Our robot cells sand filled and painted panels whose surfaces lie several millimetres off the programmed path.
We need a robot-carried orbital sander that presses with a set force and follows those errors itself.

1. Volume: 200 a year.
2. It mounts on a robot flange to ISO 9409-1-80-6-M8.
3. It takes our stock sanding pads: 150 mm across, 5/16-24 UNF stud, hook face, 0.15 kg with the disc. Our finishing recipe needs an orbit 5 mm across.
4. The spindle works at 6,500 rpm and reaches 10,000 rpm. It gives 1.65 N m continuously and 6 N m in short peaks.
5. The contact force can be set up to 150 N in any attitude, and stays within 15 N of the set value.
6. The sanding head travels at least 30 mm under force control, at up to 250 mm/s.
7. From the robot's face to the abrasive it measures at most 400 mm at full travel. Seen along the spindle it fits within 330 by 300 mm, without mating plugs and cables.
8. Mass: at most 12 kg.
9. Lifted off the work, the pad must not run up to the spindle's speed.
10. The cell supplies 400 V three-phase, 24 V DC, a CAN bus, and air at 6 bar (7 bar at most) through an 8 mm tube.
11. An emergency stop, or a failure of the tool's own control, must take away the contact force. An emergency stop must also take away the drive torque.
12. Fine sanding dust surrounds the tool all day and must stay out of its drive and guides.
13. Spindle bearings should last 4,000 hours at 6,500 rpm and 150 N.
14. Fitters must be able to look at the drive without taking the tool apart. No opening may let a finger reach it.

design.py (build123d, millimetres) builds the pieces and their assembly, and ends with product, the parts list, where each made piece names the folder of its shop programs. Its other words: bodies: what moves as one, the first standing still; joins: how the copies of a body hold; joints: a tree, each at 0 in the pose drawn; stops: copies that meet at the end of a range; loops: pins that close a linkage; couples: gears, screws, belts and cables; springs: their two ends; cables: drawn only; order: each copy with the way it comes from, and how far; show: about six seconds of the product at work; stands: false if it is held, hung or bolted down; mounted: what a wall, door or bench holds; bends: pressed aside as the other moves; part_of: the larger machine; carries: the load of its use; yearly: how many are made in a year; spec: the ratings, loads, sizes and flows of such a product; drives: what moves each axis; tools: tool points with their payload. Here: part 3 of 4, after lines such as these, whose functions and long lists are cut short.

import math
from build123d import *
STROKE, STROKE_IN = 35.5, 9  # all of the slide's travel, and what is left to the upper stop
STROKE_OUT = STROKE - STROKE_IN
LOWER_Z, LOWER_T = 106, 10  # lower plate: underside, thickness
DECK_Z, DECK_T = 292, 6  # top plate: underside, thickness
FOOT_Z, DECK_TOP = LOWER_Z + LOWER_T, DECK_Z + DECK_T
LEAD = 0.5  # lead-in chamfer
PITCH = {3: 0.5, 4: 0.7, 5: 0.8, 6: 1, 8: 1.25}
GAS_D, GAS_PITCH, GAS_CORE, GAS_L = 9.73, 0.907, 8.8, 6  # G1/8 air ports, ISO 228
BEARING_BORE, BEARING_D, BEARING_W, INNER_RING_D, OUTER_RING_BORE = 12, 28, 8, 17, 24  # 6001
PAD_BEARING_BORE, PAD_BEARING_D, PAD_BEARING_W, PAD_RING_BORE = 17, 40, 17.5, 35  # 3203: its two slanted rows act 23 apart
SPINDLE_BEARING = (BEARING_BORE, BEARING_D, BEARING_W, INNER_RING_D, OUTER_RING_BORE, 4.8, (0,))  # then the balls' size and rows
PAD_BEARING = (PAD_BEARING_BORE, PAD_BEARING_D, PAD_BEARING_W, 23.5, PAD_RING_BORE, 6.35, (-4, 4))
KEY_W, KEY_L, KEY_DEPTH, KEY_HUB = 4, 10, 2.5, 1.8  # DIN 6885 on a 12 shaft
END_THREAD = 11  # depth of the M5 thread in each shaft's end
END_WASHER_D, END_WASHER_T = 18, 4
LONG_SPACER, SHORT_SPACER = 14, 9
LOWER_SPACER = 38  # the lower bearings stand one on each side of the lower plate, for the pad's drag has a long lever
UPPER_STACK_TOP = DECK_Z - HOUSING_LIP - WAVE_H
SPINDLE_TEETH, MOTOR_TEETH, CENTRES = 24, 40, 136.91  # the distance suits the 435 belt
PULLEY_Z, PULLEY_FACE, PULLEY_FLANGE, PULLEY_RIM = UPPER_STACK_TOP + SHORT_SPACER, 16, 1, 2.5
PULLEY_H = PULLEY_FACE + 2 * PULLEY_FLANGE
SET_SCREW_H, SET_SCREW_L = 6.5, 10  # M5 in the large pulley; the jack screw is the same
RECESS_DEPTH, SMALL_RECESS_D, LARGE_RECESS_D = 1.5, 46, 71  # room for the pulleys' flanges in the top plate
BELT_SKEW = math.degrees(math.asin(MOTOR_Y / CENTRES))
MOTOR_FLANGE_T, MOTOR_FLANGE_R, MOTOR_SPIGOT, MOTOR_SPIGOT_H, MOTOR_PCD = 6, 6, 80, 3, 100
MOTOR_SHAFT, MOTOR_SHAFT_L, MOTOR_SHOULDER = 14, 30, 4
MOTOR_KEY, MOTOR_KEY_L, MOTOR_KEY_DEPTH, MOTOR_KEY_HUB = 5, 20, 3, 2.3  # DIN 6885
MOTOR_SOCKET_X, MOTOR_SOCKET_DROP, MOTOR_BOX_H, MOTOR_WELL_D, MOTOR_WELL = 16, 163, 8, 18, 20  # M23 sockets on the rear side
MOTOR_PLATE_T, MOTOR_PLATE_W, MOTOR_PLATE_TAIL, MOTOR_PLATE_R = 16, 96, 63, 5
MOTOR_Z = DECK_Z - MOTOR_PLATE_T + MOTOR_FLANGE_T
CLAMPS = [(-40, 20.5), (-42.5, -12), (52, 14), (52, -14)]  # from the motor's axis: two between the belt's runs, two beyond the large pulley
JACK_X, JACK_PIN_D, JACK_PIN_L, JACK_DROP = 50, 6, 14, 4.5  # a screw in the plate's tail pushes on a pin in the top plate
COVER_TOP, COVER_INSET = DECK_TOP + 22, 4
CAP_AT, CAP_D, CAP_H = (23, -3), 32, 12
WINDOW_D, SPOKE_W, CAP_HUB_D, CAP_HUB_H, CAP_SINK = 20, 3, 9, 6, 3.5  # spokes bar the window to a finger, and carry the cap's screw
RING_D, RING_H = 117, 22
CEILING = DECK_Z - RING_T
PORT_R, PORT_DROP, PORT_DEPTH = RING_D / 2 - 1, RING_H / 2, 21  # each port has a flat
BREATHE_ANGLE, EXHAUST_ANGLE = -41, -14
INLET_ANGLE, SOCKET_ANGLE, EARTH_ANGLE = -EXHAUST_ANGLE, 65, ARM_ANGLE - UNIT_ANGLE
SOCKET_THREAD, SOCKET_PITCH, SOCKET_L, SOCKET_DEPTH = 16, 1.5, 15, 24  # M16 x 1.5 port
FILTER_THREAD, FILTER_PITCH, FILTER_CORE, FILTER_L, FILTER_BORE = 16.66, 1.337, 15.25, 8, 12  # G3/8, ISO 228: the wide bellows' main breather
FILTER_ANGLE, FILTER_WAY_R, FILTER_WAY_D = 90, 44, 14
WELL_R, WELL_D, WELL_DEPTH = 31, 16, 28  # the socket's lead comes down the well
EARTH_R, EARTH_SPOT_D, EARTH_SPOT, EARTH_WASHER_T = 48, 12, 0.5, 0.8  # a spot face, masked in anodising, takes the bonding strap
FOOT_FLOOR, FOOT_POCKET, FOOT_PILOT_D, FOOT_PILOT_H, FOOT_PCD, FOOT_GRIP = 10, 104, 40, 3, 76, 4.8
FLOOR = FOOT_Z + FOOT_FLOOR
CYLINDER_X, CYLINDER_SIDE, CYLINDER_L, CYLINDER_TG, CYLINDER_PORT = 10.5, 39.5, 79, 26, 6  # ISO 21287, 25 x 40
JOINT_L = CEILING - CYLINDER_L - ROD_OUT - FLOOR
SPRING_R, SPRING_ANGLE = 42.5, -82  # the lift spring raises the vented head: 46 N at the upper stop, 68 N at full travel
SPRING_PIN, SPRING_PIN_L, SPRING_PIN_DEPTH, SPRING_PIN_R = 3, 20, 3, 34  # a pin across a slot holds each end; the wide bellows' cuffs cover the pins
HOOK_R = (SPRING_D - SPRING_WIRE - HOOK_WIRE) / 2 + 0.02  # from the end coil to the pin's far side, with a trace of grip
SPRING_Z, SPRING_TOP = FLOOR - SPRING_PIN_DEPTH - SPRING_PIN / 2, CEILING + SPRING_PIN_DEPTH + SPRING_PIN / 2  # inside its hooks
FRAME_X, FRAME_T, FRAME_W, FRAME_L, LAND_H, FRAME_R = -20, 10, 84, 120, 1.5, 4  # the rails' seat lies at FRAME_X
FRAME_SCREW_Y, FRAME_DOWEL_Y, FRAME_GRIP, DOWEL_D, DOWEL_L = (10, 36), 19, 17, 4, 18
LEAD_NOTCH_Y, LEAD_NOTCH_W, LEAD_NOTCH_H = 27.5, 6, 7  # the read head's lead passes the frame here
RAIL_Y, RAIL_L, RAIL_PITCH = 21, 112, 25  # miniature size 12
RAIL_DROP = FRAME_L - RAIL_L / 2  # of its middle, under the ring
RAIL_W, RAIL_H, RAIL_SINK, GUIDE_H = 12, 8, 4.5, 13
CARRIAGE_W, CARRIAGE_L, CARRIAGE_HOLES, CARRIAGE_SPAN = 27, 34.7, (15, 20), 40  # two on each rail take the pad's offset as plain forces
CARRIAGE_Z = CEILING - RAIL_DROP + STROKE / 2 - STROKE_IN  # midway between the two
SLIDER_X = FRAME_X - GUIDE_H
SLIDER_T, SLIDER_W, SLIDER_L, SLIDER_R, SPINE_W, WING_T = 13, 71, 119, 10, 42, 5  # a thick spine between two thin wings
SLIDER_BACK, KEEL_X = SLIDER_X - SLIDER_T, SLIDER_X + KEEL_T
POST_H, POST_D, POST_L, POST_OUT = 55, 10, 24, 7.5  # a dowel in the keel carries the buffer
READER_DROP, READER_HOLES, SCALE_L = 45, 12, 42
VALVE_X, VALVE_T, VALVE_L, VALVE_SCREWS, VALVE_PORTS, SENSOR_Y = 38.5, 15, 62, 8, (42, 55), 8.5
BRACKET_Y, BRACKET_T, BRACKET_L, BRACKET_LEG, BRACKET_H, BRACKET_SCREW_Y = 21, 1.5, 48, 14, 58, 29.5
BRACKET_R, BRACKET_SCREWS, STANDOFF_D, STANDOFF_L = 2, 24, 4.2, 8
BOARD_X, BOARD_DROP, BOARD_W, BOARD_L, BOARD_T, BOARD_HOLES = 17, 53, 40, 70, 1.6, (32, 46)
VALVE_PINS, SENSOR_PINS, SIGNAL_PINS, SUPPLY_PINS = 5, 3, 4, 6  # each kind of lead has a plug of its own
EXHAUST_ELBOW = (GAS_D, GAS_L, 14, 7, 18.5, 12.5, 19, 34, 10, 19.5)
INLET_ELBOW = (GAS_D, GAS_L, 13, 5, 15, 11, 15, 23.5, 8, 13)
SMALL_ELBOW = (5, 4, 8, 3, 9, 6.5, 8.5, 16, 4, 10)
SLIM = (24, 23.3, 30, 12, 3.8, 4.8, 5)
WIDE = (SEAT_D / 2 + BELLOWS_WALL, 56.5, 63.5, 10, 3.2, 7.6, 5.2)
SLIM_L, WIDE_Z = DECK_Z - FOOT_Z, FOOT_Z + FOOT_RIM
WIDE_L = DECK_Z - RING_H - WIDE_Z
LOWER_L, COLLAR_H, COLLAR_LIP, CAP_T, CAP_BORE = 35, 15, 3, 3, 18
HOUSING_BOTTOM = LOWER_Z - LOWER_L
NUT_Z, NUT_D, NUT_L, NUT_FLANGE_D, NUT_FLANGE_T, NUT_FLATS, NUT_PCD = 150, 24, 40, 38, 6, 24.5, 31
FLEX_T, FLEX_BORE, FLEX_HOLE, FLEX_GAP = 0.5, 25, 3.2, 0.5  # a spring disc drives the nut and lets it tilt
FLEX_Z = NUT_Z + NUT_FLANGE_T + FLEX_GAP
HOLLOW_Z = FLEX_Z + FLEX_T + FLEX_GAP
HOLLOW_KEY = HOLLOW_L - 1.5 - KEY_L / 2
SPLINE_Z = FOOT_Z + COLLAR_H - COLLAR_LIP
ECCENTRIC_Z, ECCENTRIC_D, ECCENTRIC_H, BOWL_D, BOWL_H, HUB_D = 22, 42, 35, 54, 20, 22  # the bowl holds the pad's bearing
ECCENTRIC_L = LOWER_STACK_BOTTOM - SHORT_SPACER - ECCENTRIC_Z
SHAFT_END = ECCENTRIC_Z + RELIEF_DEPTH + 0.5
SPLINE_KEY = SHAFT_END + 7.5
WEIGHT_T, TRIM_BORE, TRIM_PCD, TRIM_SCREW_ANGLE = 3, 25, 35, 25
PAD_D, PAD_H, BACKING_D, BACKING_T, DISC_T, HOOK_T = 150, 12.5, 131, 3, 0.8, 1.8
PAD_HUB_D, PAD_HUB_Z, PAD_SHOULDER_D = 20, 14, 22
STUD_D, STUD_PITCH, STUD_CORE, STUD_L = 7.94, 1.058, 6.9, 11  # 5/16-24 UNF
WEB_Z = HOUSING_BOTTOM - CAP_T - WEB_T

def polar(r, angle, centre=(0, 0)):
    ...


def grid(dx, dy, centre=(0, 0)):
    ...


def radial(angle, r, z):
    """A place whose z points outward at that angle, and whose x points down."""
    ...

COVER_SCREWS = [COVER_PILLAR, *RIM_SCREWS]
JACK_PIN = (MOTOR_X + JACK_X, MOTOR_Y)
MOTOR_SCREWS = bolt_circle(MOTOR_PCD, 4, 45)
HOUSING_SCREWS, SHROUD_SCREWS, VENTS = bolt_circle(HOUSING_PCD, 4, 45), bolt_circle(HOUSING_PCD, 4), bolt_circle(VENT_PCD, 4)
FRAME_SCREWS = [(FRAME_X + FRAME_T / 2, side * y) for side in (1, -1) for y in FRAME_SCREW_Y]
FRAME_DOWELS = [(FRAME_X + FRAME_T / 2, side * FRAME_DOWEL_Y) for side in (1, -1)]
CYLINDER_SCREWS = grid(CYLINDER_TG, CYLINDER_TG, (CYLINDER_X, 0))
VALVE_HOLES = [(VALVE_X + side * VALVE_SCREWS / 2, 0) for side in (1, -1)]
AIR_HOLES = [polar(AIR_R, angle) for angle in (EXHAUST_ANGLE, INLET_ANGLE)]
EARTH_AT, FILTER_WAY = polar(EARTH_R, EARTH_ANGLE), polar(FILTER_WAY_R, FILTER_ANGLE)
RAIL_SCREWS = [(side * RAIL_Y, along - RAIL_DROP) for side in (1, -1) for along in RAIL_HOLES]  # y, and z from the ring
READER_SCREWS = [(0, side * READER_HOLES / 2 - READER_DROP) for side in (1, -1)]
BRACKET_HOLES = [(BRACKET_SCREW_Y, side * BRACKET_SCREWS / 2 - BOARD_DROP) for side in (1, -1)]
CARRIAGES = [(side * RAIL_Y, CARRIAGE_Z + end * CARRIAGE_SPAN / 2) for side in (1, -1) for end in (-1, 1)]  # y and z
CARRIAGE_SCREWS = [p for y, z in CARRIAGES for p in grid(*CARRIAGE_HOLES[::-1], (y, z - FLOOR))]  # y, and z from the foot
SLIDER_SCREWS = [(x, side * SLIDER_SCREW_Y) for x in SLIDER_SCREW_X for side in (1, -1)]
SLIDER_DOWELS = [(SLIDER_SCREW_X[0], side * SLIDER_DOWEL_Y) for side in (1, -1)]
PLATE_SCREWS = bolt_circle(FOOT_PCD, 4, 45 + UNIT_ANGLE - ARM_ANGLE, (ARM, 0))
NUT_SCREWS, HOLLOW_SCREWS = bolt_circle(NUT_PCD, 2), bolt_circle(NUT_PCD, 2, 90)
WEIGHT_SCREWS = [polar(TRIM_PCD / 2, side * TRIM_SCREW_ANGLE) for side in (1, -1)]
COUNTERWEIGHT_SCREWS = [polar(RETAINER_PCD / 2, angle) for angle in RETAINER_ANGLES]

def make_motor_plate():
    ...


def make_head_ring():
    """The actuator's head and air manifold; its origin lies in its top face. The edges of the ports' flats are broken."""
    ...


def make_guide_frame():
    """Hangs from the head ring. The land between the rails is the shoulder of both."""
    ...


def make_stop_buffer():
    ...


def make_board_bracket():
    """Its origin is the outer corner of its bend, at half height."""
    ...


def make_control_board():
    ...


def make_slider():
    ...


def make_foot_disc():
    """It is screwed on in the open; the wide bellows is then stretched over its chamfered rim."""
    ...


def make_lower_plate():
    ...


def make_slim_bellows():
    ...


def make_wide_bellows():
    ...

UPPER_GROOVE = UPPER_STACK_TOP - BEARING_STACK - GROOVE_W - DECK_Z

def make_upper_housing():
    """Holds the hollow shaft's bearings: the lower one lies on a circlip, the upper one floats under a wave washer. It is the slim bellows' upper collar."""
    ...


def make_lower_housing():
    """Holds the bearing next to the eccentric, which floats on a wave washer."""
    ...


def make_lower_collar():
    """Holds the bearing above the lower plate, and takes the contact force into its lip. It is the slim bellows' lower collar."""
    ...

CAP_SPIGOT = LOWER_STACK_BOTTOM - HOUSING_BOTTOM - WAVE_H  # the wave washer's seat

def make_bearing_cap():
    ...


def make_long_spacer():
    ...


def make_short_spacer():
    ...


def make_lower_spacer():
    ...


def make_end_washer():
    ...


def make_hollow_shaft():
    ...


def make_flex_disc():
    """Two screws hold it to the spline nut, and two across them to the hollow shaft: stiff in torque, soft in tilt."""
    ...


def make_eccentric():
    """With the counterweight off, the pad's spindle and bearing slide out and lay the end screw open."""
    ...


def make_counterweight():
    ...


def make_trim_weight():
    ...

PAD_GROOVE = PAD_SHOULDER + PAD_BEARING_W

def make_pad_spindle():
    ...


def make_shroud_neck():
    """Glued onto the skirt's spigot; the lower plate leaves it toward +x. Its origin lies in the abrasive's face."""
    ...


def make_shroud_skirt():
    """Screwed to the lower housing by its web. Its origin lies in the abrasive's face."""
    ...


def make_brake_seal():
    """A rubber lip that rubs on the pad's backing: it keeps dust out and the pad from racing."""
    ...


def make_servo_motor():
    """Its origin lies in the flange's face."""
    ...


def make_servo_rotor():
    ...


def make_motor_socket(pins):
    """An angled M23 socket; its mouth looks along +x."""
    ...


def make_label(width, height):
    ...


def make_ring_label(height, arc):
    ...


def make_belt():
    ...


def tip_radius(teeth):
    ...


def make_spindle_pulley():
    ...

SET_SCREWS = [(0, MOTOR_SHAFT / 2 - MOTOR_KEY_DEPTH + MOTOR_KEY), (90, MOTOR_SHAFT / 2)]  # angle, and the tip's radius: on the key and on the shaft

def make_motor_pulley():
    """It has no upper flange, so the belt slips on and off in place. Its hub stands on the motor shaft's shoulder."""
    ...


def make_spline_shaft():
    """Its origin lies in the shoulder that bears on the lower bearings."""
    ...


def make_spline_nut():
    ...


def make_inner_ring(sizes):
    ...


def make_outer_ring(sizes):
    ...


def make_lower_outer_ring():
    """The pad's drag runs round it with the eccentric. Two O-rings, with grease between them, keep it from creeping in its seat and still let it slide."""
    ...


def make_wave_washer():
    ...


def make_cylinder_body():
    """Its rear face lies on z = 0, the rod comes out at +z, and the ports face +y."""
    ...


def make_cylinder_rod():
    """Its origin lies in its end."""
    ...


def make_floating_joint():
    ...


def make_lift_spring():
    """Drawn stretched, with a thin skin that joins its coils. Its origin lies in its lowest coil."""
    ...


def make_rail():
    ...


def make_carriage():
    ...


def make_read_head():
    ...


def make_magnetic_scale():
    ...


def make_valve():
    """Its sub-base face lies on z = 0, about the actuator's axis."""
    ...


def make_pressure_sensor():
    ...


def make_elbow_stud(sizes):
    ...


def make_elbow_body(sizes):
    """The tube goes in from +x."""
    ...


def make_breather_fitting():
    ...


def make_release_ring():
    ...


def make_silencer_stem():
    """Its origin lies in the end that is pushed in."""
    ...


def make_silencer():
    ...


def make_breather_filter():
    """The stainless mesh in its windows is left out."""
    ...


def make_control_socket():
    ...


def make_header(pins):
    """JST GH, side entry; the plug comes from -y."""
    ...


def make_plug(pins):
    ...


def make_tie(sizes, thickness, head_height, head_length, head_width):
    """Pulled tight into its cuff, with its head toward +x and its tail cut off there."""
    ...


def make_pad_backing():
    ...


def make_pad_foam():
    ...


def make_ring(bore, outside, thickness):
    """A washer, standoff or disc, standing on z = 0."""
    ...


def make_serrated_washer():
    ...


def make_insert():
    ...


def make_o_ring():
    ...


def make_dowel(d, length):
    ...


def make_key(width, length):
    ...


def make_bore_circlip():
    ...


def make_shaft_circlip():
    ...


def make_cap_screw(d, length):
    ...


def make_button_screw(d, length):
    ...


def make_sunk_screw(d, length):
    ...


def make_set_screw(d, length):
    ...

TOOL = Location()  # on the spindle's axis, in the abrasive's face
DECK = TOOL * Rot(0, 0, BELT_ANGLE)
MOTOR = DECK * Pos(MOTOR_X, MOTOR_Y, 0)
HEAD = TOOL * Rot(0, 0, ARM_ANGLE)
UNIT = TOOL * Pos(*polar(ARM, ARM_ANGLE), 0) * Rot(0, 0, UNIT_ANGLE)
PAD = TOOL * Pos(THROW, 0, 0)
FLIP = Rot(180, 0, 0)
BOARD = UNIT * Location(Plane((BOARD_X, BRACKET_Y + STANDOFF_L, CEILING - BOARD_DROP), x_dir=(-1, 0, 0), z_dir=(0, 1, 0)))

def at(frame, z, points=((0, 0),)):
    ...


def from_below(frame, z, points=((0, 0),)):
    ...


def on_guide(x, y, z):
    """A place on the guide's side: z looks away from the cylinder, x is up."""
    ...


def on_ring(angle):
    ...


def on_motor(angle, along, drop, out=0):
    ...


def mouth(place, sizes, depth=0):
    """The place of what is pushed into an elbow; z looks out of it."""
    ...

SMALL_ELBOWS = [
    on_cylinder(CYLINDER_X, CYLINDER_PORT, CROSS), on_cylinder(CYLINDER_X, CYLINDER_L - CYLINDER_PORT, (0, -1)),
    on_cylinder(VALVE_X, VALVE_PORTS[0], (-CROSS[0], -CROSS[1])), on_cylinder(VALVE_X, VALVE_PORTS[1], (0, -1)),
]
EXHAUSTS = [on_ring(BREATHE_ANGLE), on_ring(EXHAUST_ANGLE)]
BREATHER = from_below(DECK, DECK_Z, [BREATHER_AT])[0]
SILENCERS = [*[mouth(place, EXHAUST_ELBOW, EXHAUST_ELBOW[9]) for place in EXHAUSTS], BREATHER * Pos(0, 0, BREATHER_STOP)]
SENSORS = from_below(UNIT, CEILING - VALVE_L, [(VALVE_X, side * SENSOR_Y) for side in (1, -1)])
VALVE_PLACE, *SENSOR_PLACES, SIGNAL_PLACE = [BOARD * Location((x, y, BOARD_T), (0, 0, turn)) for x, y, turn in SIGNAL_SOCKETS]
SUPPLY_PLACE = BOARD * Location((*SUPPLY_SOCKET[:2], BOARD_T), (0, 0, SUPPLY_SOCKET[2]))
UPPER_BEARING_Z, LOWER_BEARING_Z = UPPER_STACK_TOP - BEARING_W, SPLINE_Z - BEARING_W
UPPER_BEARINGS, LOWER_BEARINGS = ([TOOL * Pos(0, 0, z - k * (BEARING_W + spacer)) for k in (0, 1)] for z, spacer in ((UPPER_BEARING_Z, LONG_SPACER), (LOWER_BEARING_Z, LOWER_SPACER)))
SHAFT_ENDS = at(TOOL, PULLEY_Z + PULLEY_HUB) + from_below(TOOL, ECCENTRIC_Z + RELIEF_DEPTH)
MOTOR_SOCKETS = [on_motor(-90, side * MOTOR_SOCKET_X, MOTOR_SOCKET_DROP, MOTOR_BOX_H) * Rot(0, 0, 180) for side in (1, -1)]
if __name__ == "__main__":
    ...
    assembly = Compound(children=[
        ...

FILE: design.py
        *[place * make_insert() for place in from_below(DECK, DECK_TOP, COVER_SCREWS) + at(DECK, COVER_TOP + CAP_HUB_H, [CAP_AT])],  # Cover insert
        DECK * Pos(*CAP_AT, COVER_TOP + CAP_H - CAP_SINK) * make_cap_screw(3, 8),  # Window screw-1
        *[place * make_cap_screw(3, 12) for place in from_below(DECK, DECK_Z, COVER_SCREWS)],  # Cover screw
        BREATHER * make_breather_fitting(),  # Breather fitting-1
        BREATHER * make_release_ring(),  # Release ring-1

        MOTOR * Pos(0, 0, DECK_Z - MOTOR_PLATE_T) * make_motor_plate(),  # Motor plate-1
        *[place * make_ring(5.3, 10, 1) for place in at(MOTOR, DECK_TOP, CLAMPS)],  # Clamp washer
        *[place * make_cap_screw(5, 16) for place in at(MOTOR, DECK_TOP + 1, CLAMPS)],  # Clamp screw
        DECK * Pos(*JACK_PIN, DECK_TOP - JACK_PIN_L) * make_dowel(JACK_PIN_D, JACK_PIN_L),  # Jack pin-1
        MOTOR * radial(0, JACK_X + JACK_PIN_D / 2 + SET_SCREW_L, DECK_Z - JACK_DROP) * make_set_screw(5, SET_SCREW_L),  # Jack screw-1
        MOTOR * Pos(0, 0, MOTOR_Z) * make_servo_motor(),  # Servo motor-1
        MOTOR * Pos(0, 0, MOTOR_Z) * make_servo_rotor(),  # Servo rotor-1
        MOTOR_SOCKETS[0] * make_motor_socket(6),  # Power socket-1
        MOTOR_SOCKETS[1] * make_motor_socket(12),  # Resolver socket-1
        on_motor(90, -2, 62, -0.2) * make_label(50, 36),  # Rating plate-1
        on_motor(180, 0, 73, -0.2) * make_label(66, 27),  # Serial plate-1
        *[place * make_ring(6.4, 12, 1.6) for place in from_below(MOTOR, MOTOR_Z - MOTOR_FLANGE_T, MOTOR_SCREWS)],  # Motor washer
        *[place * make_cap_screw(6, 16) for place in from_below(MOTOR, MOTOR_Z - MOTOR_FLANGE_T - 1.6, MOTOR_SCREWS)],  # Motor screw
        MOTOR * radial(0, MOTOR_SHAFT / 2 - MOTOR_KEY_DEPTH, MOTOR_Z + (MOTOR_SHAFT_L + MOTOR_SHOULDER) / 2) * make_key(MOTOR_KEY, MOTOR_KEY_L),  # Motor key-1
        MOTOR * Pos(0, 0, PULLEY_Z) * make_motor_pulley(),  # Motor pulley-1
        *[MOTOR * radial(angle, tip + SET_SCREW_L, PULLEY_Z + SET_SCREW_H) * make_set_screw(5, SET_SCREW_L) for angle, tip in SET_SCREWS],  # Pulley screw
        DECK * Pos(0, 0, PULLEY_Z + PULLEY_H / 2) * Rot(0, 0, BELT_SKEW) * make_belt(),  # Belt-1
        DECK * Pos(0, 0, PULLEY_Z) * make_spindle_pulley(),  # Spindle pulley-1
        *[place * make_end_washer() for place in SHAFT_ENDS],  # End washer
        *[place * Pos(0, 0, END_WASHER_T) * make_sunk_screw(5, 12) for place in SHAFT_ENDS],  # End screw

        DECK * Pos(0, 0, DECK_Z) * make_upper_housing(),  # Upper housing-1
        *[place * make_sunk_screw(4, 12) for place in at(DECK, DECK_TOP - RECESS_DEPTH, HOUSING_SCREWS)],  # Housing screw
        *[place * make_outer_ring(SPINDLE_BEARING) for place in UPPER_BEARINGS],  # Outer ring
        *[place * make_inner_ring(SPINDLE_BEARING) for place in UPPER_BEARINGS],  # Inner ring
        *[place * make_lower_outer_ring() for place in LOWER_BEARINGS],  # Lower outer ring
        *[place * make_inner_ring(SPINDLE_BEARING) for place in LOWER_BEARINGS],  # Lower inner ring
        *[TOOL * Pos(0, 0, z) * make_wave_washer() for z in (UPPER_STACK_TOP, HOUSING_BOTTOM + CAP_SPIGOT)],  # Wave washer
        TOOL * Pos(0, 0, UPPER_BEARING_Z - LONG_SPACER) * make_long_spacer(),  # Long spacer-1
        TOOL * Pos(0, 0, LOWER_BEARING_Z - LOWER_SPACER) * make_lower_spacer(),  # Lower spacer-1
        *[TOOL * Pos(0, 0, z) * make_short_spacer() for z in (PULLEY_Z - SHORT_SPACER, ECCENTRIC_Z + ECCENTRIC_L)],  # Short spacer
        TOOL * Pos(0, 0, DECK_Z + UPPER_GROOVE) * make_bore_circlip(),  # Bore circlip-1
        DECK * Pos(0, 0, HOLLOW_Z) * make_hollow_shaft(),  # Hollow shaft-1
        *[frame * radial(0, BEARING_BORE / 2 - KEY_DEPTH, z) * make_key(KEY_W, KEY_L) for frame, z in ((DECK, HOLLOW_Z + HOLLOW_KEY), (TOOL, SPLINE_KEY))],  # Shaft key
        DECK * Pos(0, 0, NUT_Z) * make_spline_nut(),  # Spline nut-1
        DECK * Pos(0, 0, FLEX_Z) * make_flex_disc(),  # Flex disc-1
        *[place * make_ring(FLEX_HOLE, 6, FLEX_GAP) for place in at(DECK, FLEX_Z - FLEX_GAP, NUT_SCREWS) + at(DECK, FLEX_Z + FLEX_T, HOLLOW_SCREWS)],  # Flex washer
        *[place * make_cap_screw(3, 6) for place in at(DECK, FLEX_Z + FLEX_T, NUT_SCREWS) + from_below(DECK, FLEX_Z, HOLLOW_SCREWS)],  # Nut screw
        TOOL * Pos(0, 0, SPLINE_Z) * make_spline_shaft(),  # Spline shaft-1
        TOOL * Pos(0, 0, FOOT_Z) * make_slim_bellows(),  # Slim bellows-1
        *[TOOL * Location((0, 0, z), (0, 0, turn)) * make_tie(SLIM, 1.3, 7, 8, 9.5) for z, turn in ((DECK_Z - SLIM[6], 18), (FOOT_Z + SLIM[6], -22))],  # Slim tie

        UNIT * Pos(0, 0, DECK_Z) * make_head_ring(),  # Head ring-1
        UNIT * Location((0, 0, DECK_Z - PORT_DROP), (0, 0, -135)) * make_ring_label(RING_H - 2.5, 63),  # Nameplate-1
        UNIT * Location((0, 0, DECK_Z - PORT_DROP - 2), (0, 0, BREATHE_ANGLE - 17)) * make_ring_label(5.5, 6),  # Port label-1
        *[place * make_elbow_stud(EXHAUST_ELBOW) for place in EXHAUSTS],  # Exhaust stud
        *[place * make_elbow_body(EXHAUST_ELBOW) for place in EXHAUSTS],  # Exhaust elbow
        *[place * make_silencer_stem() for place in SILENCERS],  # Silencer stem
        *[place * make_silencer() for place in SILENCERS],  # Silencer
        on_ring(INLET_ANGLE) * make_elbow_stud(INLET_ELBOW),  # Inlet stud-1
        on_ring(INLET_ANGLE) * make_elbow_body(INLET_ELBOW),  # Inlet elbow-1
        on_ring(SOCKET_ANGLE) * make_control_socket(),  # Control socket-1
        on_ring(FILTER_ANGLE) * make_breather_filter(),  # Breather filter-1
        UNIT * Pos(*EARTH_AT, DECK_Z - EARTH_SPOT) * make_serrated_washer(),  # Earth washer-1
        UNIT * Pos(*EARTH_AT, DECK_Z - EARTH_SPOT + EARTH_WASHER_T) * make_button_screw(4, 8),  # Earth screw-1
        UNIT * Pos(0, 0, CEILING) * make_guide_frame(),  # Guide frame-1
        *[place * make_dowel(DOWEL_D, DOWEL_L) for place in at(UNIT, CEILING - DOWEL_L / 2, FRAME_DOWELS) + at(UNIT, FLOOR - DOWEL_L / 2, SLIDER_DOWELS)],  # Dowel
        *[place * make_cap_screw(5, 25) for place in at(UNIT, CEILING + FRAME_GRIP, FRAME_SCREWS)],  # Frame screw
        *[on_guide(FRAME_X, side * RAIL_Y, CEILING - RAIL_DROP) * make_rail() for side in (1, -1)],  # Rail
        *[on_guide(FRAME_X - RAIL_H + RAIL_SINK, y, CEILING + z) * make_cap_screw(3, 12) for y, z in RAIL_SCREWS],  # Rail screw
        *[on_guide(FRAME_X, y, z) * make_carriage() for y, z in CARRIAGES],  # Carriage
        UNIT * Pos(0, 0, FLOOR) * make_slider(),  # Slider-1
        *[on_guide(SLIDER_X - WING_T, y, FLOOR + z) * make_button_screw(3, 8) for y, z in CARRIAGE_SCREWS],  # Carriage screw
        on_guide(KEEL_X + POST_OUT, 0, FLOOR + POST_H) * make_dowel(POST_D, POST_L),  # Stop post-1
        on_guide(KEEL_X + POST_OUT - LEAD, 0, FLOOR + POST_H) * make_stop_buffer(),  # Stop buffer-1
        on_guide(FRAME_X - LAND_H, 0, CEILING - READER_DROP) * make_read_head(),  # Read head-1
        *[on_guide(FRAME_X - LAND_H - 6.5, y, CEILING + z) * make_cap_screw(3, 12) for y, z in READER_SCREWS],  # Reader screw
        on_guide(SLIDER_X, 0, CEILING - READER_DROP + STROKE / 2 - STROKE_IN) * make_magnetic_scale(),  # Magnetic scale-1

        UNIT * Pos(CYLINDER_X, 0, CEILING) * FLIP * make_cylinder_body(),  # Cylinder-1
        UNIT * Pos(CYLINDER_X, 0, FLOOR + JOINT_L) * FLIP * make_cylinder_rod(),  # Cylinder rod-1
        *[place * make_cap_screw(4, 90) for place in from_below(UNIT, CEILING - CYLINDER_L, CYLINDER_SCREWS)],  # Cylinder screw
        UNIT * Pos(CYLINDER_X, 0, FLOOR) * make_floating_joint(),  # Floating joint-1
        UNIT * Rot(0, 0, SPRING_ANGLE) * Pos(SPRING_R, 0, SPRING_Z + HOOK_R) * make_lift_spring(),  # Lift spring-1
        *[UNIT * radial(SPRING_ANGLE, SPRING_PIN_R, z) * make_dowel(SPRING_PIN, SPRING_PIN_L) for z in (CEILING + SPRING_PIN_DEPTH, FLOOR - SPRING_PIN_DEPTH)],  # Spring pin
        UNIT * Pos(0, 0, CEILING) * make_valve(),  # Valve-1
        *[place * make_o_ring() for place in at(UNIT, CEILING - 0.6, AIR_HOLES)],  # Port seal
        *[place * make_cap_screw(3, 70) for place in from_below(UNIT, CEILING - VALVE_L, VALVE_HOLES)],  # Valve screw
        *[place * make_pressure_sensor() for place in SENSORS],  # Pressure sensor
        *[place * make_elbow_stud(SMALL_ELBOW) for place in SMALL_ELBOWS],  # Small stud
        *[place * make_elbow_body(SMALL_ELBOW) for place in SMALL_ELBOWS],  # Small elbow
        UNIT * Pos(FRAME_X + FRAME_T, BRACKET_Y, CEILING - BOARD_DROP) * make_board_bracket(),  # Board bracket-1
        *[on_guide(FRAME_X + FRAME_T + BRACKET_T, y, CEILING + z) * FLIP * make_cap_screw(3, 8) for y, z in BRACKET_HOLES],  # Bracket screw
        *[place * make_ring(3, STANDOFF_D, STANDOFF_L) for place in at(BOARD, -STANDOFF_L, grid(*BOARD_HOLES))],  # Standoff
        BOARD * make_control_board(),  # Control board-1
        *[place * make_button_screw(3, 8) for place in at(BOARD, BOARD_T, grid(*BOARD_HOLES))],  # Board screw
        VALVE_PLACE * make_header(VALVE_PINS),  # Valve header-1
        VALVE_PLACE * make_plug(VALVE_PINS),  # Valve plug-1
        *[place * make_header(SENSOR_PINS) for place in SENSOR_PLACES],  # Sensor header
        *[place * make_plug(SENSOR_PINS) for place in SENSOR_PLACES],  # Sensor plug
        SIGNAL_PLACE * make_header(SIGNAL_PINS),  # Signal header-1
        SIGNAL_PLACE * make_plug(SIGNAL_PINS),  # Signal plug-1
        SUPPLY_PLACE * make_header(SUPPLY_PINS),  # Supply header-1
        SUPPLY_PLACE * make_plug(SUPPLY_PINS),  # Supply plug-1
        UNIT * Pos(0, 0, WIDE_Z) * make_wide_bellows(),  # Wide bellows-1
        *[UNIT * Location((0, 0, z), (0, 0, -66)) * make_tie(WIDE, 1.6, 5, 14, 10.4) for z in (WIDE_Z + WIDE_L - WIDE[6], WIDE_Z + WIDE[6])],  # Wide tie
        UNIT * Pos(0, 0, FOOT_Z) * make_foot_disc(),  # Foot disc-1
        *[place * make_cap_screw(5, 16) for place in from_below(UNIT, FLOOR - FOOT_GRIP, SLIDER_SCREWS)],  # Slider screw
        UNIT * Pos(CYLINDER_X, 0, FLOOR - (FOOT_FLOOR + FOOT_PILOT_H) / 2) * FLIP * make_cap_screw(6, 16),  # Joint screw-1

        HEAD * Pos(0, 0, LOWER_Z) * make_lower_plate(),  # Lower plate-1
        *[place * make_ring(6.4, 12, 1.6) for place in from_below(HEAD, LOWER_Z, PLATE_SCREWS)],  # Plate washer
        *[place * make_button_screw(6, 20) for place in from_below(HEAD, LOWER_Z - 1.6, PLATE_SCREWS)],  # Plate screw
        HEAD * Pos(0, 0, FOOT_Z) * make_lower_collar(),  # Lower collar-1
        *[place * make_cap_screw(4, 35) for place in at(HEAD, FOOT_Z + COLLAR_H, HOUSING_SCREWS)],  # Collar screw
        HEAD * Pos(0, 0, LOWER_Z) * make_lower_housing(),  # Lower housing-1
        HEAD * Pos(0, 0, HOUSING_BOTTOM) * make_bearing_cap(),  # Bearing cap-1
        *[place * make_sunk_screw(3, 8) for place in from_below(HEAD, HOUSING_BOTTOM - CAP_T, HOUSING_SCREWS)],  # Cap screw
        HEAD * make_shroud_neck(),  # Shroud neck-1
        HEAD * make_shroud_skirt(),  # Shroud skirt-1
        *[place * make_ring(3.2, 7, 0.5) for place in from_below(HEAD, WEB_Z, SHROUD_SCREWS)],  # Shroud washer
        *[place * make_button_screw(3, 12) for place in from_below(HEAD, WEB_Z - 0.5, SHROUD_SCREWS)],  # Shroud screw
        HEAD * Pos(0, 0, PAD_H) * make_brake_seal(),  # Brake seal-1
        TOOL * Pos(0, 0, ECCENTRIC_Z) * make_eccentric(),  # Eccentric-1
        TOOL * Pos(0, 0, ECCENTRIC_Z - WEIGHT_T) * make_counterweight(),  # Counterweight-1
        *[place * make_sunk_screw(3, 8) for place in from_below(TOOL, ECCENTRIC_Z - WEIGHT_T, COUNTERWEIGHT_SCREWS)],  # Counterweight screw
        TOOL * Pos(0, 0, ECCENTRIC_Z + ECCENTRIC_H) * make_trim_weight(),  # Trim weight-1
        *[place * make_button_screw(3, 8) for place in at(TOOL, ECCENTRIC_Z + ECCENTRIC_H + WEIGHT_T, WEIGHT_SCREWS)],  # Weight screw
        PAD * Pos(0, 0, ECCENTRIC_Z) * make_outer_ring(PAD_BEARING),  # Pad outer ring-1
        PAD * Pos(0, 0, ECCENTRIC_Z) * make_inner_ring(PAD_BEARING),  # Pad inner ring-1
        PAD * Pos(0, 0, PAD_HUB_Z) * make_pad_spindle(),  # Pad spindle-1
        PAD * Pos(0, 0, PAD_HUB_Z + PAD_GROOVE) * make_shaft_circlip(),  # Shaft circlip-1
        PAD * make_pad_backing(),  # Pad backing-1
        PAD * make_pad_foam(),  # Pad foam-1
        PAD * Pos(0, 0, DISC_T) * make_ring(0, PAD_D - 1.5, HOOK_T),  # Pad hooks-1
        PAD * make_ring(0, PAD_D, DISC_T),  # Abrasive disc-1
    ])


# ---- The product

def point(place, x=0, y=0, z=0):
    return [round(v, 3) for v in (place * Pos(x, y, z)).position]


def way(place, x=0, y=0, z=1):
    return [round(v, 5) for v in ((place * Pos(x, y, z)).position - place.position).normalized()]


def copies(name, *numbers):
    """copies("Pin", 3): the first three; copies("Pin", 3, 4): the third to the fourth."""
    return [f"{name}-{k}" for k in range(numbers[0] if len(numbers) > 1 else 1, numbers[-1] + 1)]


def made(name, material, finish, **more):
    return {name: {"folder": name.lower().replace(" ", "_"), "material": material, "finish": finish, **more}}


def unit(bought, material, finish, grams, *threads, **more):
    return {"bought": bought, "material": material, "finish": finish, "grams": grams, **({"threads": list(threads)} if threads else {}), **more}


def thread(male, d, start, end, pitch=None):
    return {"male": male, "d": d, "pitch": pitch or PITCH[d], "from": list(start), "to": list(end)}


def stud(d, length, pitch=None):
    return thread(True, d, (0, 0, 0), (0, 0, -length), pitch)


def put(names, side=None, travel=None, **more):
    return {"put": [names] if isinstance(names, str) else names, **({"from": side, "travel": travel} if side else {}), **more}


def bearing(number):
    return [f"Outer ring-{number}", f"Inner ring-{number}"]


def lower_bearing(number):
    return [f"Lower outer ring-{number}", f"Lower inner ring-{number}"]


def lead(d, finish, *points):
    """A cable or tube on the fixed side, through (place, point, direction)."""
    return {"d": d, "finish": finish, "through": [["frame", point(place, *p), way(place, *heading)] for place, p, heading in points]}


def to_plug(place):
    return place, (0, -4.65, 2.1), (0, 1, 0)


def under_valve(y, drop, low, header):
    """A lead that leaves downward, crosses at the height low, and rises to a plug at the board's lower edge."""
    start, end = Vector(VALVE_X, y, 0), (UNIT.inverse() * header * Pos(0, 0, 2.1)).position
    across = Vector(end.X, end.Y, 0) - start
    turns = [start + across.normalized() * run for run in (LEAD_BEND, across.length - LEAD_BEND)]
    return lead(
        2.5, "grey plastic", (UNIT, (VALVE_X, y, CEILING - VALVE_L - drop), (0, 0, -1)), (UNIT, (VALVE_X, y, low + LEAD_BEND), (0, 0, -1)),
        *[(UNIT, (p.X, p.Y, low), tuple(across)) for p in turns], (UNIT, (end.X, end.Y, low + LEAD_BEND), (0, 0, 1)), to_plug(header),
    )


LEAD_BEND = 8.5
UP, DOWN = [0, 0, 1], [0, 0, -1]
GUIDE_SIDE, VALVE_SIDE, BOARD_SIDE, TUBE_SIDE = way(UNIT, -1, 0, 0), way(UNIT, 1, 0, 0), way(UNIT, 0, 1, 0), way(UNIT, 0, -1, 0)
ALUMINIUM, SHAFT_STEEL = "aluminium 6061-T6", "alloy steel 42CrMo4"
LIME, BLACK, NYLON, RUBBER = "#c3d018 anodised aluminium", "#232325 anodised aluminium", "#2c2c2e plastic", "black rubber"
SERVO = "AC servo motor, 90 frame, 400 V 3.6 A, 2.9 N m, 11 N m peak, 6000 rpm, with resolver"
BALL_BEARING = "deep groove ball bearing 6001 2RS C3, 12 x 28 x 8"
CREEP_FREE = "deep groove ball bearing 6001 2RS C3, 12 x 28 x 8, creep-free type for a rotating load on the outer ring"
DOUBLE_ROW = "double-row angular contact ball bearing 3203 2RS C3, 17 x 40 x 17.5, 14.3 kN, 12000 rpm"
SPLINE = "ball spline 15, nut with a two-flat flange tapped M3, 60 N m, shaft end machined to 12"
CYLINDER = "compact air cylinder 25 x 40, double-acting, low friction, inside thread M6, 10 bar"
GUIDE = "profile rail and carriage miniature 12, standard, 112 long, 2.84 kN, two carriages"
SANDING_PAD = "sanding pad 150, stud 5/16-24, hook face, 12000 rpm, with P180 disc"
SILENCER, FITTING = "plug-in silencer, 10 mm stem, porous PE, 10 bar", "push-in pneumatic fitting G1/8, 10 mm tube, straight, 10 bar"
EXHAUST, INLET, SMALL = (f"push-in elbow {size} mm tube, 10 bar" for size in ("G1/8, 10", "G1/8, 8", "M5 mini, 4"))
VALVE, SENSOR, SIGNAL, SUPPLY = (f"JST GH header and latching plug, {pins} pins, 50 V 1 A" for pins in (VALVE_PINS, SENSOR_PINS, SIGNAL_PINS, SUPPLY_PINS))
CONNECTORS = [(f"{kind} header-{k}", f"{kind} plug-{k}") for kind, k in (("Valve", 1), ("Sensor", 1), ("Sensor", 2), ("Signal", 1), ("Supply", 1))]
STANDARD = {
    "Flange screw": "ISO4762 M6x35", "Flange dowel": "ISO2338 5x20", "Cover insert": "INSERT M3x6", "Cover screw": "ISO4762 M3x12", "Window screw": "ISO4762 M3x8",
    "Clamp washer": "ISO7089 M5", "Clamp screw": "ISO4762 M5x16", "Jack pin": "ISO2338 6x14", "Jack screw": "ISO4026 M5x10", "Pulley screw": "ISO4026 M5x10",
    "Motor washer": "ISO7089 M6", "Motor screw": "ISO4762 M6x16", "End screw": "ISO10642 M5x12", "Housing screw": "ISO10642 M4x12",
    "Nut screw": "ISO4762 M3x6", "Earth screw": "ISO7380 M4x8", "Dowel": "ISO2338 4x18", "Stop post": "ISO2338 10x24", "Spring pin": "ISO2338 3x20",
    "Frame screw": "ISO4762 M5x25", "Rail screw": "ISO4762 M3x12", "Carriage screw": "ISO7380 M3x8", "Reader screw": "ISO4762 M3x12", "Cylinder screw": "ISO4762 M4x90",
    "Port seal": "ORING 4x1.5", "Valve screw": "ISO4762 M3x70", "Bracket screw": "ISO4762 M3x8", "Standoff": "STANDOFF M3x8", "Board screw": "ISO7380 M3x8",
    "Slider screw": "ISO4762 M5x16", "Joint screw": "ISO4762 M6x16", "Plate washer": "ISO7089 M6", "Plate screw": "ISO7380 M6x20", "Collar screw": "ISO4762 M4x35",
    "Cap screw": "ISO10642 M3x8", "Shroud washer": "ISO7089 M3", "Shroud screw": "ISO7380 M3x12", "Weight screw": "ISO7380 M3x8", "Counterweight screw": "ISO10642 M3x8",
}
BRIGHT = ("Motor screw", "Cover screw", "Earth screw", "Plate screw", "Flange screw")  # zinc plated where they lie open
PAD_PARTS = ["Pad backing-1", "Pad foam-1", "Pad hooks-1", "Abrasive disc-1"]
LOCKED = {  # the screws that turn or shake, by the piece that has their thread; those that set the belt's tension stay dry
    "Hollow shaft-1": ["End screw-1", *copies("Nut screw", 3, 4)], "Spline nut-1": copies("Nut screw", 2), "Spline shaft-1": ["End screw-2"], "Motor pulley-1": copies("Pulley screw", 2),
    "Eccentric-1": [*copies("Weight screw", 2), *copies("Counterweight screw", 3)],
    "Lower housing-1": [*copies("Collar screw", 4), *copies("Cap screw", 4), *copies("Shroud screw", 4)], "Upper housing-1": copies("Housing screw", 4),
    "Foot disc-1": copies("Plate screw", 4), "Slider-1": copies("Slider screw", 4), "Floating joint-1": ["Joint screw-1"], "Cylinder rod-1": ["Floating joint-1"],
    **{f"Carriage-{k}": copies("Carriage screw", 4 * k - 3, 4 * k) for k in range(1, 5)}, "Guide frame-1": [*copies("Frame screw", 4), *copies("Rail screw", 10)],
    "Motor plate-1": copies("Motor screw", 4), "Head ring-1": [*copies("Flange screw", 4), *copies("Cylinder screw", 4)],
}

product = {
    "name": "Robotic orbital sander with force control",
    "yearly": 200,
    "pieces": {
        **made("Robot flange", ALUMINIUM, LIME), **made("Head ring", ALUMINIUM, LIME), **made("Foot disc", ALUMINIUM, LIME), **made("Lower plate", ALUMINIUM, LIME),
        **made("Top plate", ALUMINIUM, BLACK), **made("Motor plate", ALUMINIUM, BLACK),
        **made("Guide frame", ALUMINIUM, "aluminium"), **made("Slider", ALUMINIUM, "aluminium"), **made("Upper housing", ALUMINIUM, "aluminium"),
        **made("Lower housing", ALUMINIUM, "aluminium"), **made("Lower collar", ALUMINIUM, "aluminium"), **made("Bearing cap", ALUMINIUM, "aluminium"),
        **made("Board bracket", "aluminium 5052-H32", "aluminium"), **made("Control board", "FR4", "green plastic"),
        **made("Hollow shaft", SHAFT_STEEL, "blackened steel"), **made("Pad spindle", SHAFT_STEEL, "blackened steel"), **made("Eccentric", "steel C45", "blackened steel"),
        **made("Long spacer", "steel C45", "blackened steel"), **made("Short spacer", "steel C45", "blackened steel"), **made("End washer", "steel C45", "blackened steel"),
        **made("Counterweight", "mild steel S235", "zinc steel"), **made("Trim weight", "mild steel S235", "zinc steel"),
        **made("Flex disc", "stainless spring steel 301", "stainless steel", flexible=True),
        **made("Belt cover", "PA12", NYLON), **made("Cover cap", "PA12", NYLON), **made("Shroud neck", "PA12", NYLON), **made("Shroud skirt", "PA12", NYLON),
        **made("Slim bellows", "rubber CR", RUBBER), **made("Wide bellows", "rubber CR", RUBBER), **made("Brake seal", "rubber NBR", RUBBER),
        **made("Cover gasket", "foam", RUBBER), **made("Stop buffer", "rubber NBR", RUBBER), **made("Cap gasket", "foam", RUBBER),  # closed-cell EPDM; the buffer is 90 Shore A
        **made("Lower spacer", "steel C45", "blackened steel"),
        **{name: {"bought": size, **({"finish": "zinc steel"} if name in BRIGHT else {})} for name, size in STANDARD.items()},
        "Servo motor": unit(SERVO, "aluminium and electrical steel", "#1e1e20 paint", 3530),
        "Servo rotor": unit(SERVO, "steel", "bright steel", 270, thread(False, 5, (0, 0, MOTOR_SHAFT_L), (0, 0, MOTOR_SHAFT_L - END_THREAD))),
        "Power socket": unit("M23 angled panel connector, 6 pins with earth, 630 V 20 A, IP67", "zinc", "#1e1e20 paint", 70),
        "Resolver socket": unit("M23 angled panel connector, 12 pins, 160 V 7 A, IP67", "zinc", "#1e1e20 paint", 70),
        "Rating plate": unit(SERVO, "PET", "white plastic", 0.4), "Serial plate": unit(SERVO, "PET", "grey plastic", 0.4),
        "Nameplate": unit("blank polyester nameplate 64 x 20, self-adhesive", "PET", "#dcdcdc plastic", 0.3),
        "Port label": unit("blank polyester label 6 x 5.5, self-adhesive", "PET", "white plastic", 0.01),
        "Motor pulley": unit(
            "timing pulley HTD 5M, 40 teeth, 15 mm belt, bore 14, keyway, one flange", "aluminium 6061", "aluminium", 140,
            *[thread(False, 5, (*polar(tip, angle), SET_SCREW_H), (*polar(tip_radius(MOTOR_TEETH), angle), SET_SCREW_H)) for angle, tip in SET_SCREWS],
        ),
        "Spindle pulley": unit("timing pulley HTD 5M, 24 teeth, 15 mm belt, bore 12, keyway, no hub", "steel", "blackened steel", 115),
        "Belt": unit("timing belt HTD 5M, 15 wide, endless, 435 long, 87 teeth", "rubber", RUBBER, 22, flexible=True),
        "Motor key": unit("parallel key DIN6885 A 5 x 5 x 20, steel C45", "steel C45", "bright steel", 3.7),
        "Shaft key": unit("parallel key DIN6885 A 4 x 4 x 10, steel C45", "steel C45", "bright steel", 1.1),
        "Outer ring": unit(BALL_BEARING, "bearing steel", "ground steel", 17), "Inner ring": unit(BALL_BEARING, "bearing steel", "ground steel", 5),
        "Lower outer ring": unit(CREEP_FREE, "bearing steel", "ground steel", 16), "Lower inner ring": unit(CREEP_FREE, "bearing steel", "ground steel", 5),
        "Pad outer ring": unit(DOUBLE_ROW, "bearing steel", "ground steel", 68), "Pad inner ring": unit(DOUBLE_ROW, "bearing steel", "ground steel", 28),
        "Wave washer": unit("wave spring washer for bearing 6001, 27.6 x 23 x 0.3, 40 N", "spring steel", "bright steel", 0.43, flexible=True),
        "Flex washer": unit("small washer ISO 7092 M3, 6 x 0.5", "steel", "bright steel", 0.08),
        "Earth washer": unit("serrated lock washer DIN 6798 A M4, outside teeth", "stainless steel", "stainless steel", 0.15),
        "Bore circlip": unit("bore circlip DIN 472 28 x 1.2, groove 29.4 x 1.3", "spring steel", "blackened spring steel", 1.8, flexible=True),
        "Shaft circlip": unit("shaft circlip DIN 471 17 x 1, groove 16.2 x 1.1", "spring steel", "blackened spring steel", 0.83, flexible=True),
        "Spline nut": unit(SPLINE, "bearing steel", "ground steel", 100, *[thread(False, 3, (x, y, NUT_FLANGE_T), (x, y, 0)) for x, y in NUT_SCREWS]),
        "Spline shaft": unit(SPLINE, "bearing steel", "ground steel", 195, thread(False, 5, (0, 0, SHAFT_END - SPLINE_Z), (0, 0, SHAFT_END - SPLINE_Z + END_THREAD + 1))),
        "Cylinder": unit(CYLINDER, "aluminium", "aluminium", 205, *[thread(False, 5, (0, CYLINDER_SIDE / 2, z), (0, CYLINDER_SIDE / 2 - 5, z)) for z in (CYLINDER_PORT, CYLINDER_L - CYLINDER_PORT)]),
        "Cylinder rod": unit(CYLINDER, "stainless steel", "stainless steel", 45, thread(False, 6, (0, 0, 0), (0, 0, -12))),
        "Floating joint": unit("floating joint M6 for compact cylinders, 17 across flats, 1100 N", "steel", "zinc steel", 45, thread(True, 6, (0, 0, JOINT_L), (0, 0, JOINT_L + 9)), thread(False, 6, (0, 0, 0), (0, 0, 12))),
        "Lift spring": unit("extension spring with a closed 3 mm eye and an open hook, wire 1.6, 16 outside, 72 long inside its ends, 9 N initial tension, 0.62 N/mm", "spring steel", "bright steel", 27, flexible=True),
        "Rail": unit(GUIDE, "bearing steel", "ground steel", 73),
        "Carriage": unit(GUIDE, "bearing steel", "ground steel", 34, *[thread(False, 3, (x, y, GUIDE_H), (x, y, GUIDE_H - 3.5)) for x, y in grid(*CARRIAGE_HOLES)]),
        "Read head": unit("magnetic linear encoder read head 5 V 30 mA, 0.01 mm", "zinc", "nickel", 8),
        "Magnetic scale": unit("magnetic scale 8 x 42, self-adhesive", "stainless steel", "dark grey plastic", 1.5),
        "Valve": unit(
            "proportional 5/3 air valve 24 V 5 W, 0 to 10 V, sub-base, open to exhaust at rest, 10 bar", "aluminium", "#3a5f9e paint", 130,
            *[thread(False, 5, (VALVE_X, -CYLINDER_SIDE / 2, -z), (VALVE_X, 5 - CYLINDER_SIDE / 2, -z)) for z in VALVE_PORTS],
            *[thread(False, 5, (VALVE_X, side * SENSOR_Y, -VALVE_L), (VALVE_X, side * SENSOR_Y, 5 - VALVE_L)) for side in (1, -1)],
        ),
        "Pressure sensor": unit("pressure sensor M5, 0 to 10 bar, 5 V 10 mA", "stainless steel", "stainless steel", 8, stud(5, 4)),
        "Exhaust stud": unit(EXHAUST, "brass", "nickel", 12, stud(GAS_D, GAS_L, GAS_PITCH)), "Exhaust elbow": unit(EXHAUST, "pbt", "black plastic", 9),
        "Inlet stud": unit(INLET, "brass", "nickel", 8, stud(GAS_D, GAS_L, GAS_PITCH)), "Inlet elbow": unit(INLET, "pbt", "black plastic", 5),
        "Small stud": unit(SMALL, "brass", "nickel", 2, stud(5, 4)), "Small elbow": unit(SMALL, "pbt", "black plastic", 1.3),
        "Breather fitting": unit(FITTING, "brass", "nickel", 20, stud(GAS_D, GAS_L, GAS_PITCH)), "Release ring": unit(FITTING, "pom", "#2a4fb8 plastic", 1),
        "Silencer stem": unit(SILENCER, "PP", "black plastic", 2), "Silencer": unit(SILENCER, "HDPE", "#93a9ba plastic", 6),
        "Breather filter": unit("breather filter G3/8, stainless mesh, bore 12", "brass", "nickel", 22, stud(FILTER_THREAD, FILTER_L, FILTER_PITCH)),
        "Control socket": unit("M12 panel connector, coding A, 8 pins, 30 V 2 A, thread M16 x 1.5, IP67", "brass, nickel plated", "nickel", 24, stud(SOCKET_THREAD, SOCKET_L, SOCKET_PITCH)),
        "Valve header": unit(VALVE, "pa66", "#e8e2d0 plastic", 0.25), "Valve plug": unit(VALVE, "pbt", "white plastic", 0.12),
        "Sensor header": unit(SENSOR, "pa66", "#e8e2d0 plastic", 0.15), "Sensor plug": unit(SENSOR, "pbt", "white plastic", 0.08),
        "Signal header": unit(SIGNAL, "pa66", "#e8e2d0 plastic", 0.2), "Signal plug": unit(SIGNAL, "pbt", "white plastic", 0.1),
        "Supply header": unit(SUPPLY, "pa66", "#e8e2d0 plastic", 0.3), "Supply plug": unit(SUPPLY, "pbt", "white plastic", 0.15),
        "Slim tie": unit("cable tie 4.8 wide, black nylon, 220 N", "pa66", "black plastic", 1.5, flexible=True),
        "Wide tie": unit("cable tie 7.6 wide, low head, black nylon, 540 N", "pa66", "black plastic", 6, flexible=True),
        "Pad backing": unit(SANDING_PAD, "PA6-GF30", "black plastic", 70, thread(True, STUD_D, (0, 0, PAD_HUB_Z), (0, 0, PAD_HUB_Z + STUD_L), STUD_PITCH)),
        "Pad foam": unit(SANDING_PAD, "polyurethane", "#e4ea1e plastic", 50), "Pad hooks": unit(SANDING_PAD, "pa66", "black plastic", 10),
        "Abrasive disc": unit(SANDING_PAD, "abrasive film", "#c9c9cc plastic", 12),
    },
    "bodies": {
        "frame": ["Robot flange-1"],
        "slide": [
            *copies("Carriage", 4), *copies("Carriage screw", 16), "Slider-1", "Stop post-1", "Stop buffer-1", "Magnetic scale-1", *copies("Dowel", 3, 4), *copies("Slider screw", 4),
            "Cylinder rod-1", "Floating joint-1", "Joint screw-1", "Foot disc-1", "Spring pin-2", "Wide tie-2", "Lower plate-1", *copies("Plate washer", 4), *copies("Plate screw", 4),
            "Lower collar-1", *copies("Collar screw", 4), "Slim tie-2", "Lower housing-1", *copies("Lower outer ring", 2), "Wave washer-2", "Bearing cap-1", *copies("Cap screw", 4),
            "Shroud neck-1", "Shroud skirt-1", *copies("Shroud washer", 4), *copies("Shroud screw", 4), "Brake seal-1",
        ],
        "rotor": ["Servo rotor-1", "Motor key-1", "Motor pulley-1", *copies("Pulley screw", 2)],
        "hollow shaft": [
            "Hollow shaft-1", *copies("Inner ring", 2), "Long spacer-1", "Short spacer-1", "Shaft key-1", "Spindle pulley-1", "End washer-1", "End screw-1",
            "Spline nut-1", "Flex disc-1", *copies("Flex washer", 4), *copies("Nut screw", 4),
        ],
        "eccentric": [
            "Spline shaft-1", *copies("Lower inner ring", 2), "Lower spacer-1", "Short spacer-2", "Shaft key-2", "Eccentric-1", "End washer-2", "End screw-2",
            "Counterweight-1", *copies("Counterweight screw", 3), "Trim weight-1", *copies("Weight screw", 2), "Pad outer ring-1",
        ],
        "pad": ["Pad spindle-1", "Pad inner ring-1", "Shaft circlip-1", *PAD_PARTS],
    },
    "joins": [
        *[[name, "Belt cover-1", "press"] for name in copies("Cover insert", 6)],  # knurled, and melted in with a hot tip
        *[[name, "Board bracket-1", "press"] for name in copies("Standoff", 4)],  # self-clinching: the sheet flows into an undercut
        *[[header, "Control board-1", "solder"] for header, _ in CONNECTORS],
        *[[f"Dowel-{k}", owner, "press"] for k, owner in enumerate(2 * ["Guide frame-1"] + 2 * ["Slider-1"], 1)], ["Flange dowel-1", "Head ring-1", "press"],
        ["Spring pin-1", "Head ring-1", "press"], ["Spring pin-2", "Foot disc-1", "press"],
        ["Jack pin-1", "Top plate-1", "press"], ["Stop post-1", "Slider-1", "press"], ["Stop buffer-1", "Stop post-1", "press"],
        *[[name, "Hollow shaft-1", "press"] for name in copies("Inner ring", 2)], ["Pad inner ring-1", "Pad spindle-1", "press"],
        ["Brake seal-1", "Shroud skirt-1", "snap"],
        ["Shroud neck-1", "Shroud skirt-1", "glue"], ["Cap gasket-1", "Cover cap-1", "glue"], ["Magnetic scale-1", "Slider-1", "glue"],
        ["Nameplate-1", "Head ring-1", "glue"], ["Port label-1", "Head ring-1", "glue"],
        ["Power socket-1", "Servo motor-1", "press"], ["Resolver socket-1", "Servo motor-1", "press"],  # the motor comes with them screwed on
        *[[f"Silencer stem-{k}", owner, "press"] for k, owner in enumerate((*copies("Exhaust elbow", 2), "Breather fitting-1"), 1)],  # a toothed collet holds each
        *[[f"Silencer-{k}", f"Silencer stem-{k}", "press"] for k in (1, 2, 3)],
        ["Release ring-1", "Breather fitting-1", "press"],  # captive; pushing it opens the collet
        *[[f"{size} elbow-{k + 1}", f"{size} stud-{k + 1}", "press"] for size, count in (("Exhaust", 2), ("Inlet", 1), ("Small", 4)) for k in range(count)],  # sealed swivels
        *[[screw, thread_owner, "glue"] for thread_owner, screws in LOCKED.items() for screw in screws],  # medium thread locker, which a key undoes
        # Each bellows is stretched over a seat at both ends and tied there; the lower cuffs lie on the slide and have no join
        ["Slim bellows-1", "Upper housing-1", "press"], ["Wide bellows-1", "Head ring-1", "press"],
        ["Lift spring-1", "Spring pin-1", "press"],  # its eye fits round the pin; the lower hook lies on the slide's pin and has no join
        ["Slim tie-1", "Slim bellows-1", "tie"], ["Wide tie-1", "Wide bellows-1", "tie"],
    ],
    "joints": [
        {"name": "stroke", "type": "slide", "on": "frame", "moves": "slide", "at": point(UNIT, SLIDER_X, 0, CARRIAGE_Z), "axis": DOWN, "range": [-STROKE_IN, STROKE_OUT]},
        {"name": "spindle", "type": "hinge", "on": "frame", "moves": "hollow shaft", "at": point(TOOL, z=UPPER_BEARING_Z), "axis": DOWN},
        {"name": "motor", "type": "hinge", "on": "frame", "moves": "rotor", "at": point(MOTOR, z=MOTOR_Z), "axis": DOWN},
        {"name": "spline", "type": "slide", "on": "hollow shaft", "moves": "eccentric", "at": point(TOOL, z=NUT_Z + NUT_L / 2), "axis": DOWN, "range": [-STROKE_IN, STROKE_OUT]},
        {"name": "pad", "type": "hinge", "on": "eccentric", "moves": "pad", "at": point(PAD, z=ECCENTRIC_Z + PAD_BEARING_W / 2), "axis": DOWN},
    ],
    "stops": [{"joint": "stroke", "at": end, "between": ["Stop buffer-1", "Guide frame-1"]} for end in (-STROKE_IN, STROKE_OUT)],
    "couples": [{"follows": "motor", "drive": "spindle", "ratio": SPINDLE_TEETH / MOTOR_TEETH, "between": ["Motor pulley-1", "Spindle pulley-1"], "belt": "Belt-1"}],
    "loops": [{"between": ["eccentric", "slide"], "at": point(TOOL, z=LOWER_BEARING_Z), "axis": DOWN}],  # the lower bearings
    "bends": [["Brake seal-1", "Pad backing-1"]],
    "springs": [  # the bellows only fold and stretch between frame and slide; their force is small and does no work. The lift spring pulls the slide up with 46 to 68 N
        {"copy": "Slim bellows-1", "from": ["frame", point(TOOL, z=DECK_Z)], "to": ["slide", point(TOOL, z=FOOT_Z)]},
        {"copy": "Wide bellows-1", "from": ["frame", point(UNIT, z=WIDE_Z + WIDE_L)], "to": ["slide", point(UNIT, z=WIDE_Z)]},
        {"copy": "Lift spring-1", "from": ["frame", point(UNIT, *polar(SPRING_R, SPRING_ANGLE), SPRING_TOP)], "to": ["slide", point(UNIT, *polar(SPRING_R, SPRING_ANGLE), SPRING_Z)]},
    ],
    "drives": [
        {"joint": "stroke", "by": ["Cylinder-1", "Cylinder rod-1"], "rated": 150, "peak": 245, "speed": 250},  # the controlled force, and the pull at 6 bar
        {"joint": "spindle", "by": ["Servo motor-1", "Servo rotor-1"], "rated": 1.65, "peak": 6, "speed": 60000},  # after the belt; 10000 rpm
    ],
    "tools": [{"on": "Abrasive disc-1", "at": point(PAD), "payload_kg": 0.15}],  # a pad with its disc; the contact force stands under "carries"
    # Supply: 400 V three-phase, 3.6 A (14 A peak), from the inverter in the cabinet to Power socket-1; the resolver and the
    #   motor's thermistor return by Resolver socket-1. At the cell's emergency stop the inverter brakes, and its safe torque off acts after a set time.
    # 24 V, 0.1 A, from the cabinet by Control socket-1 and the supply lead to J1; the same lead carries CAN to the cabinet's gateway.
    #   The TVS array D6 clamps both CAN lines at J1.
    # 24 V, 0.25 A, switched by the cabinet's safety relay, by the same lead, the board's switch Q1 and J2 to the valve: a stop vents both chambers.
    #   Q1 conducts only while the microcontroller runs: after a blown logic fuse, a reset or a bite of its watchdog the valve vents too.
    #   Each of the two has a fuse of 0.5 A on the board; the cabinet's inverter guards the motor.
    # 5 V, 0.15 A, from the step-down converter U1: both pressure sensors (J3, J4, to the ADC), the read head (J5, to a counter), the CAN transceiver.
    # 3.3 V, 0.05 A, from the regulator U2: microcontroller, accelerometer, and the barometer U7 for the air in the wide bellows.
    #   The amplifier U6 gives the valve's 0 to 10 V (J2), and its neutral 5 V while no pulses come.
    # Plugs: 6 pins for the supply, 5 for the valve, 4 for the read head, 3 for each pressure sensor; only those two are alike, with one pin-out.
    # The motor is earthed through its socket; the earth screw, with a serrated washer on the head ring's bare spot face, takes a bonding strap for the rest.
    # Air, 7 bar at most, by an 8 mm tube to the inlet elbow. The motor has no brake and no fan. No lead crosses the slide.
    "cables": [
        *[lead(d, "black rubber", (place, (0, 0, -4), (0, 0, -1)), (place, (0, 0, -MOTOR_WELL), (0, 0, -1))) for place, d in zip(MOTOR_SOCKETS, (8, 5))],
        lead(3, "grey plastic", (on_ring(SOCKET_ANGLE), (0, 0, -SOCKET_L - 2), (0, 0, -1)), (UNIT, (*polar(WELL_R, SOCKET_ANGLE), DECK_Z - PORT_DROP - 9.5), (0, 0, -1)), to_plug(SUPPLY_PLACE)),
        lead(
            2.5, "grey plastic", (UNIT, (FRAME_X - 6, 0, CEILING - READER_DROP + 10), (0, 0, 1)), (UNIT, (FRAME_X - 6, 0, CEILING - 4 - LEAD_BEND), (0, 0, 1)),
            (UNIT, (FRAME_X - 6, LEAD_BEND, CEILING - 4), (0, 1, 0)), (UNIT, (FRAME_X - 6, LEAD_NOTCH_Y - LEAD_BEND, CEILING - 4), (0, 1, 0)),
            (UNIT, (FRAME_X - 6 + LEAD_BEND, LEAD_NOTCH_Y, CEILING - 4), (1, 0, 0)), (UNIT, (FRAME_X + FRAME_T, LEAD_NOTCH_Y, CEILING - 4), (1, 0, 0)), to_plug(SIGNAL_PLACE),
        ),
        under_valve(16.5, 0, 154, VALVE_PLACE), under_valve(SENSOR_Y, 18, 154, SENSOR_PLACES[0]), under_valve(-SENSOR_Y, 18, 154, SENSOR_PLACES[1]),
        lead(4, "blue plastic", (mouth(SMALL_ELBOWS[2], SMALL_ELBOW), (0, 0, 0), (0, 0, 1)), (mouth(SMALL_ELBOWS[0], SMALL_ELBOW), (0, 0, 0), (0, 0, -1))),
        lead(
            4, "blue plastic", (mouth(SMALL_ELBOWS[3], SMALL_ELBOW), (0, 0, 0), (0, 0, 1)), (mouth(SMALL_ELBOWS[3], SMALL_ELBOW), (0, 0, 20), (0, 0, 1)),
            (mouth(SMALL_ELBOWS[1], SMALL_ELBOW), (0, (VALVE_X - CYLINDER_X) / 2, 16), (0, -1, 0)), (mouth(SMALL_ELBOWS[1], SMALL_ELBOW), (0, 0, 0), (0, 0, -1)),
        ),
    ],
    "order": [
        {"group": "actuator", "steps": [
            put("Head ring-1"),
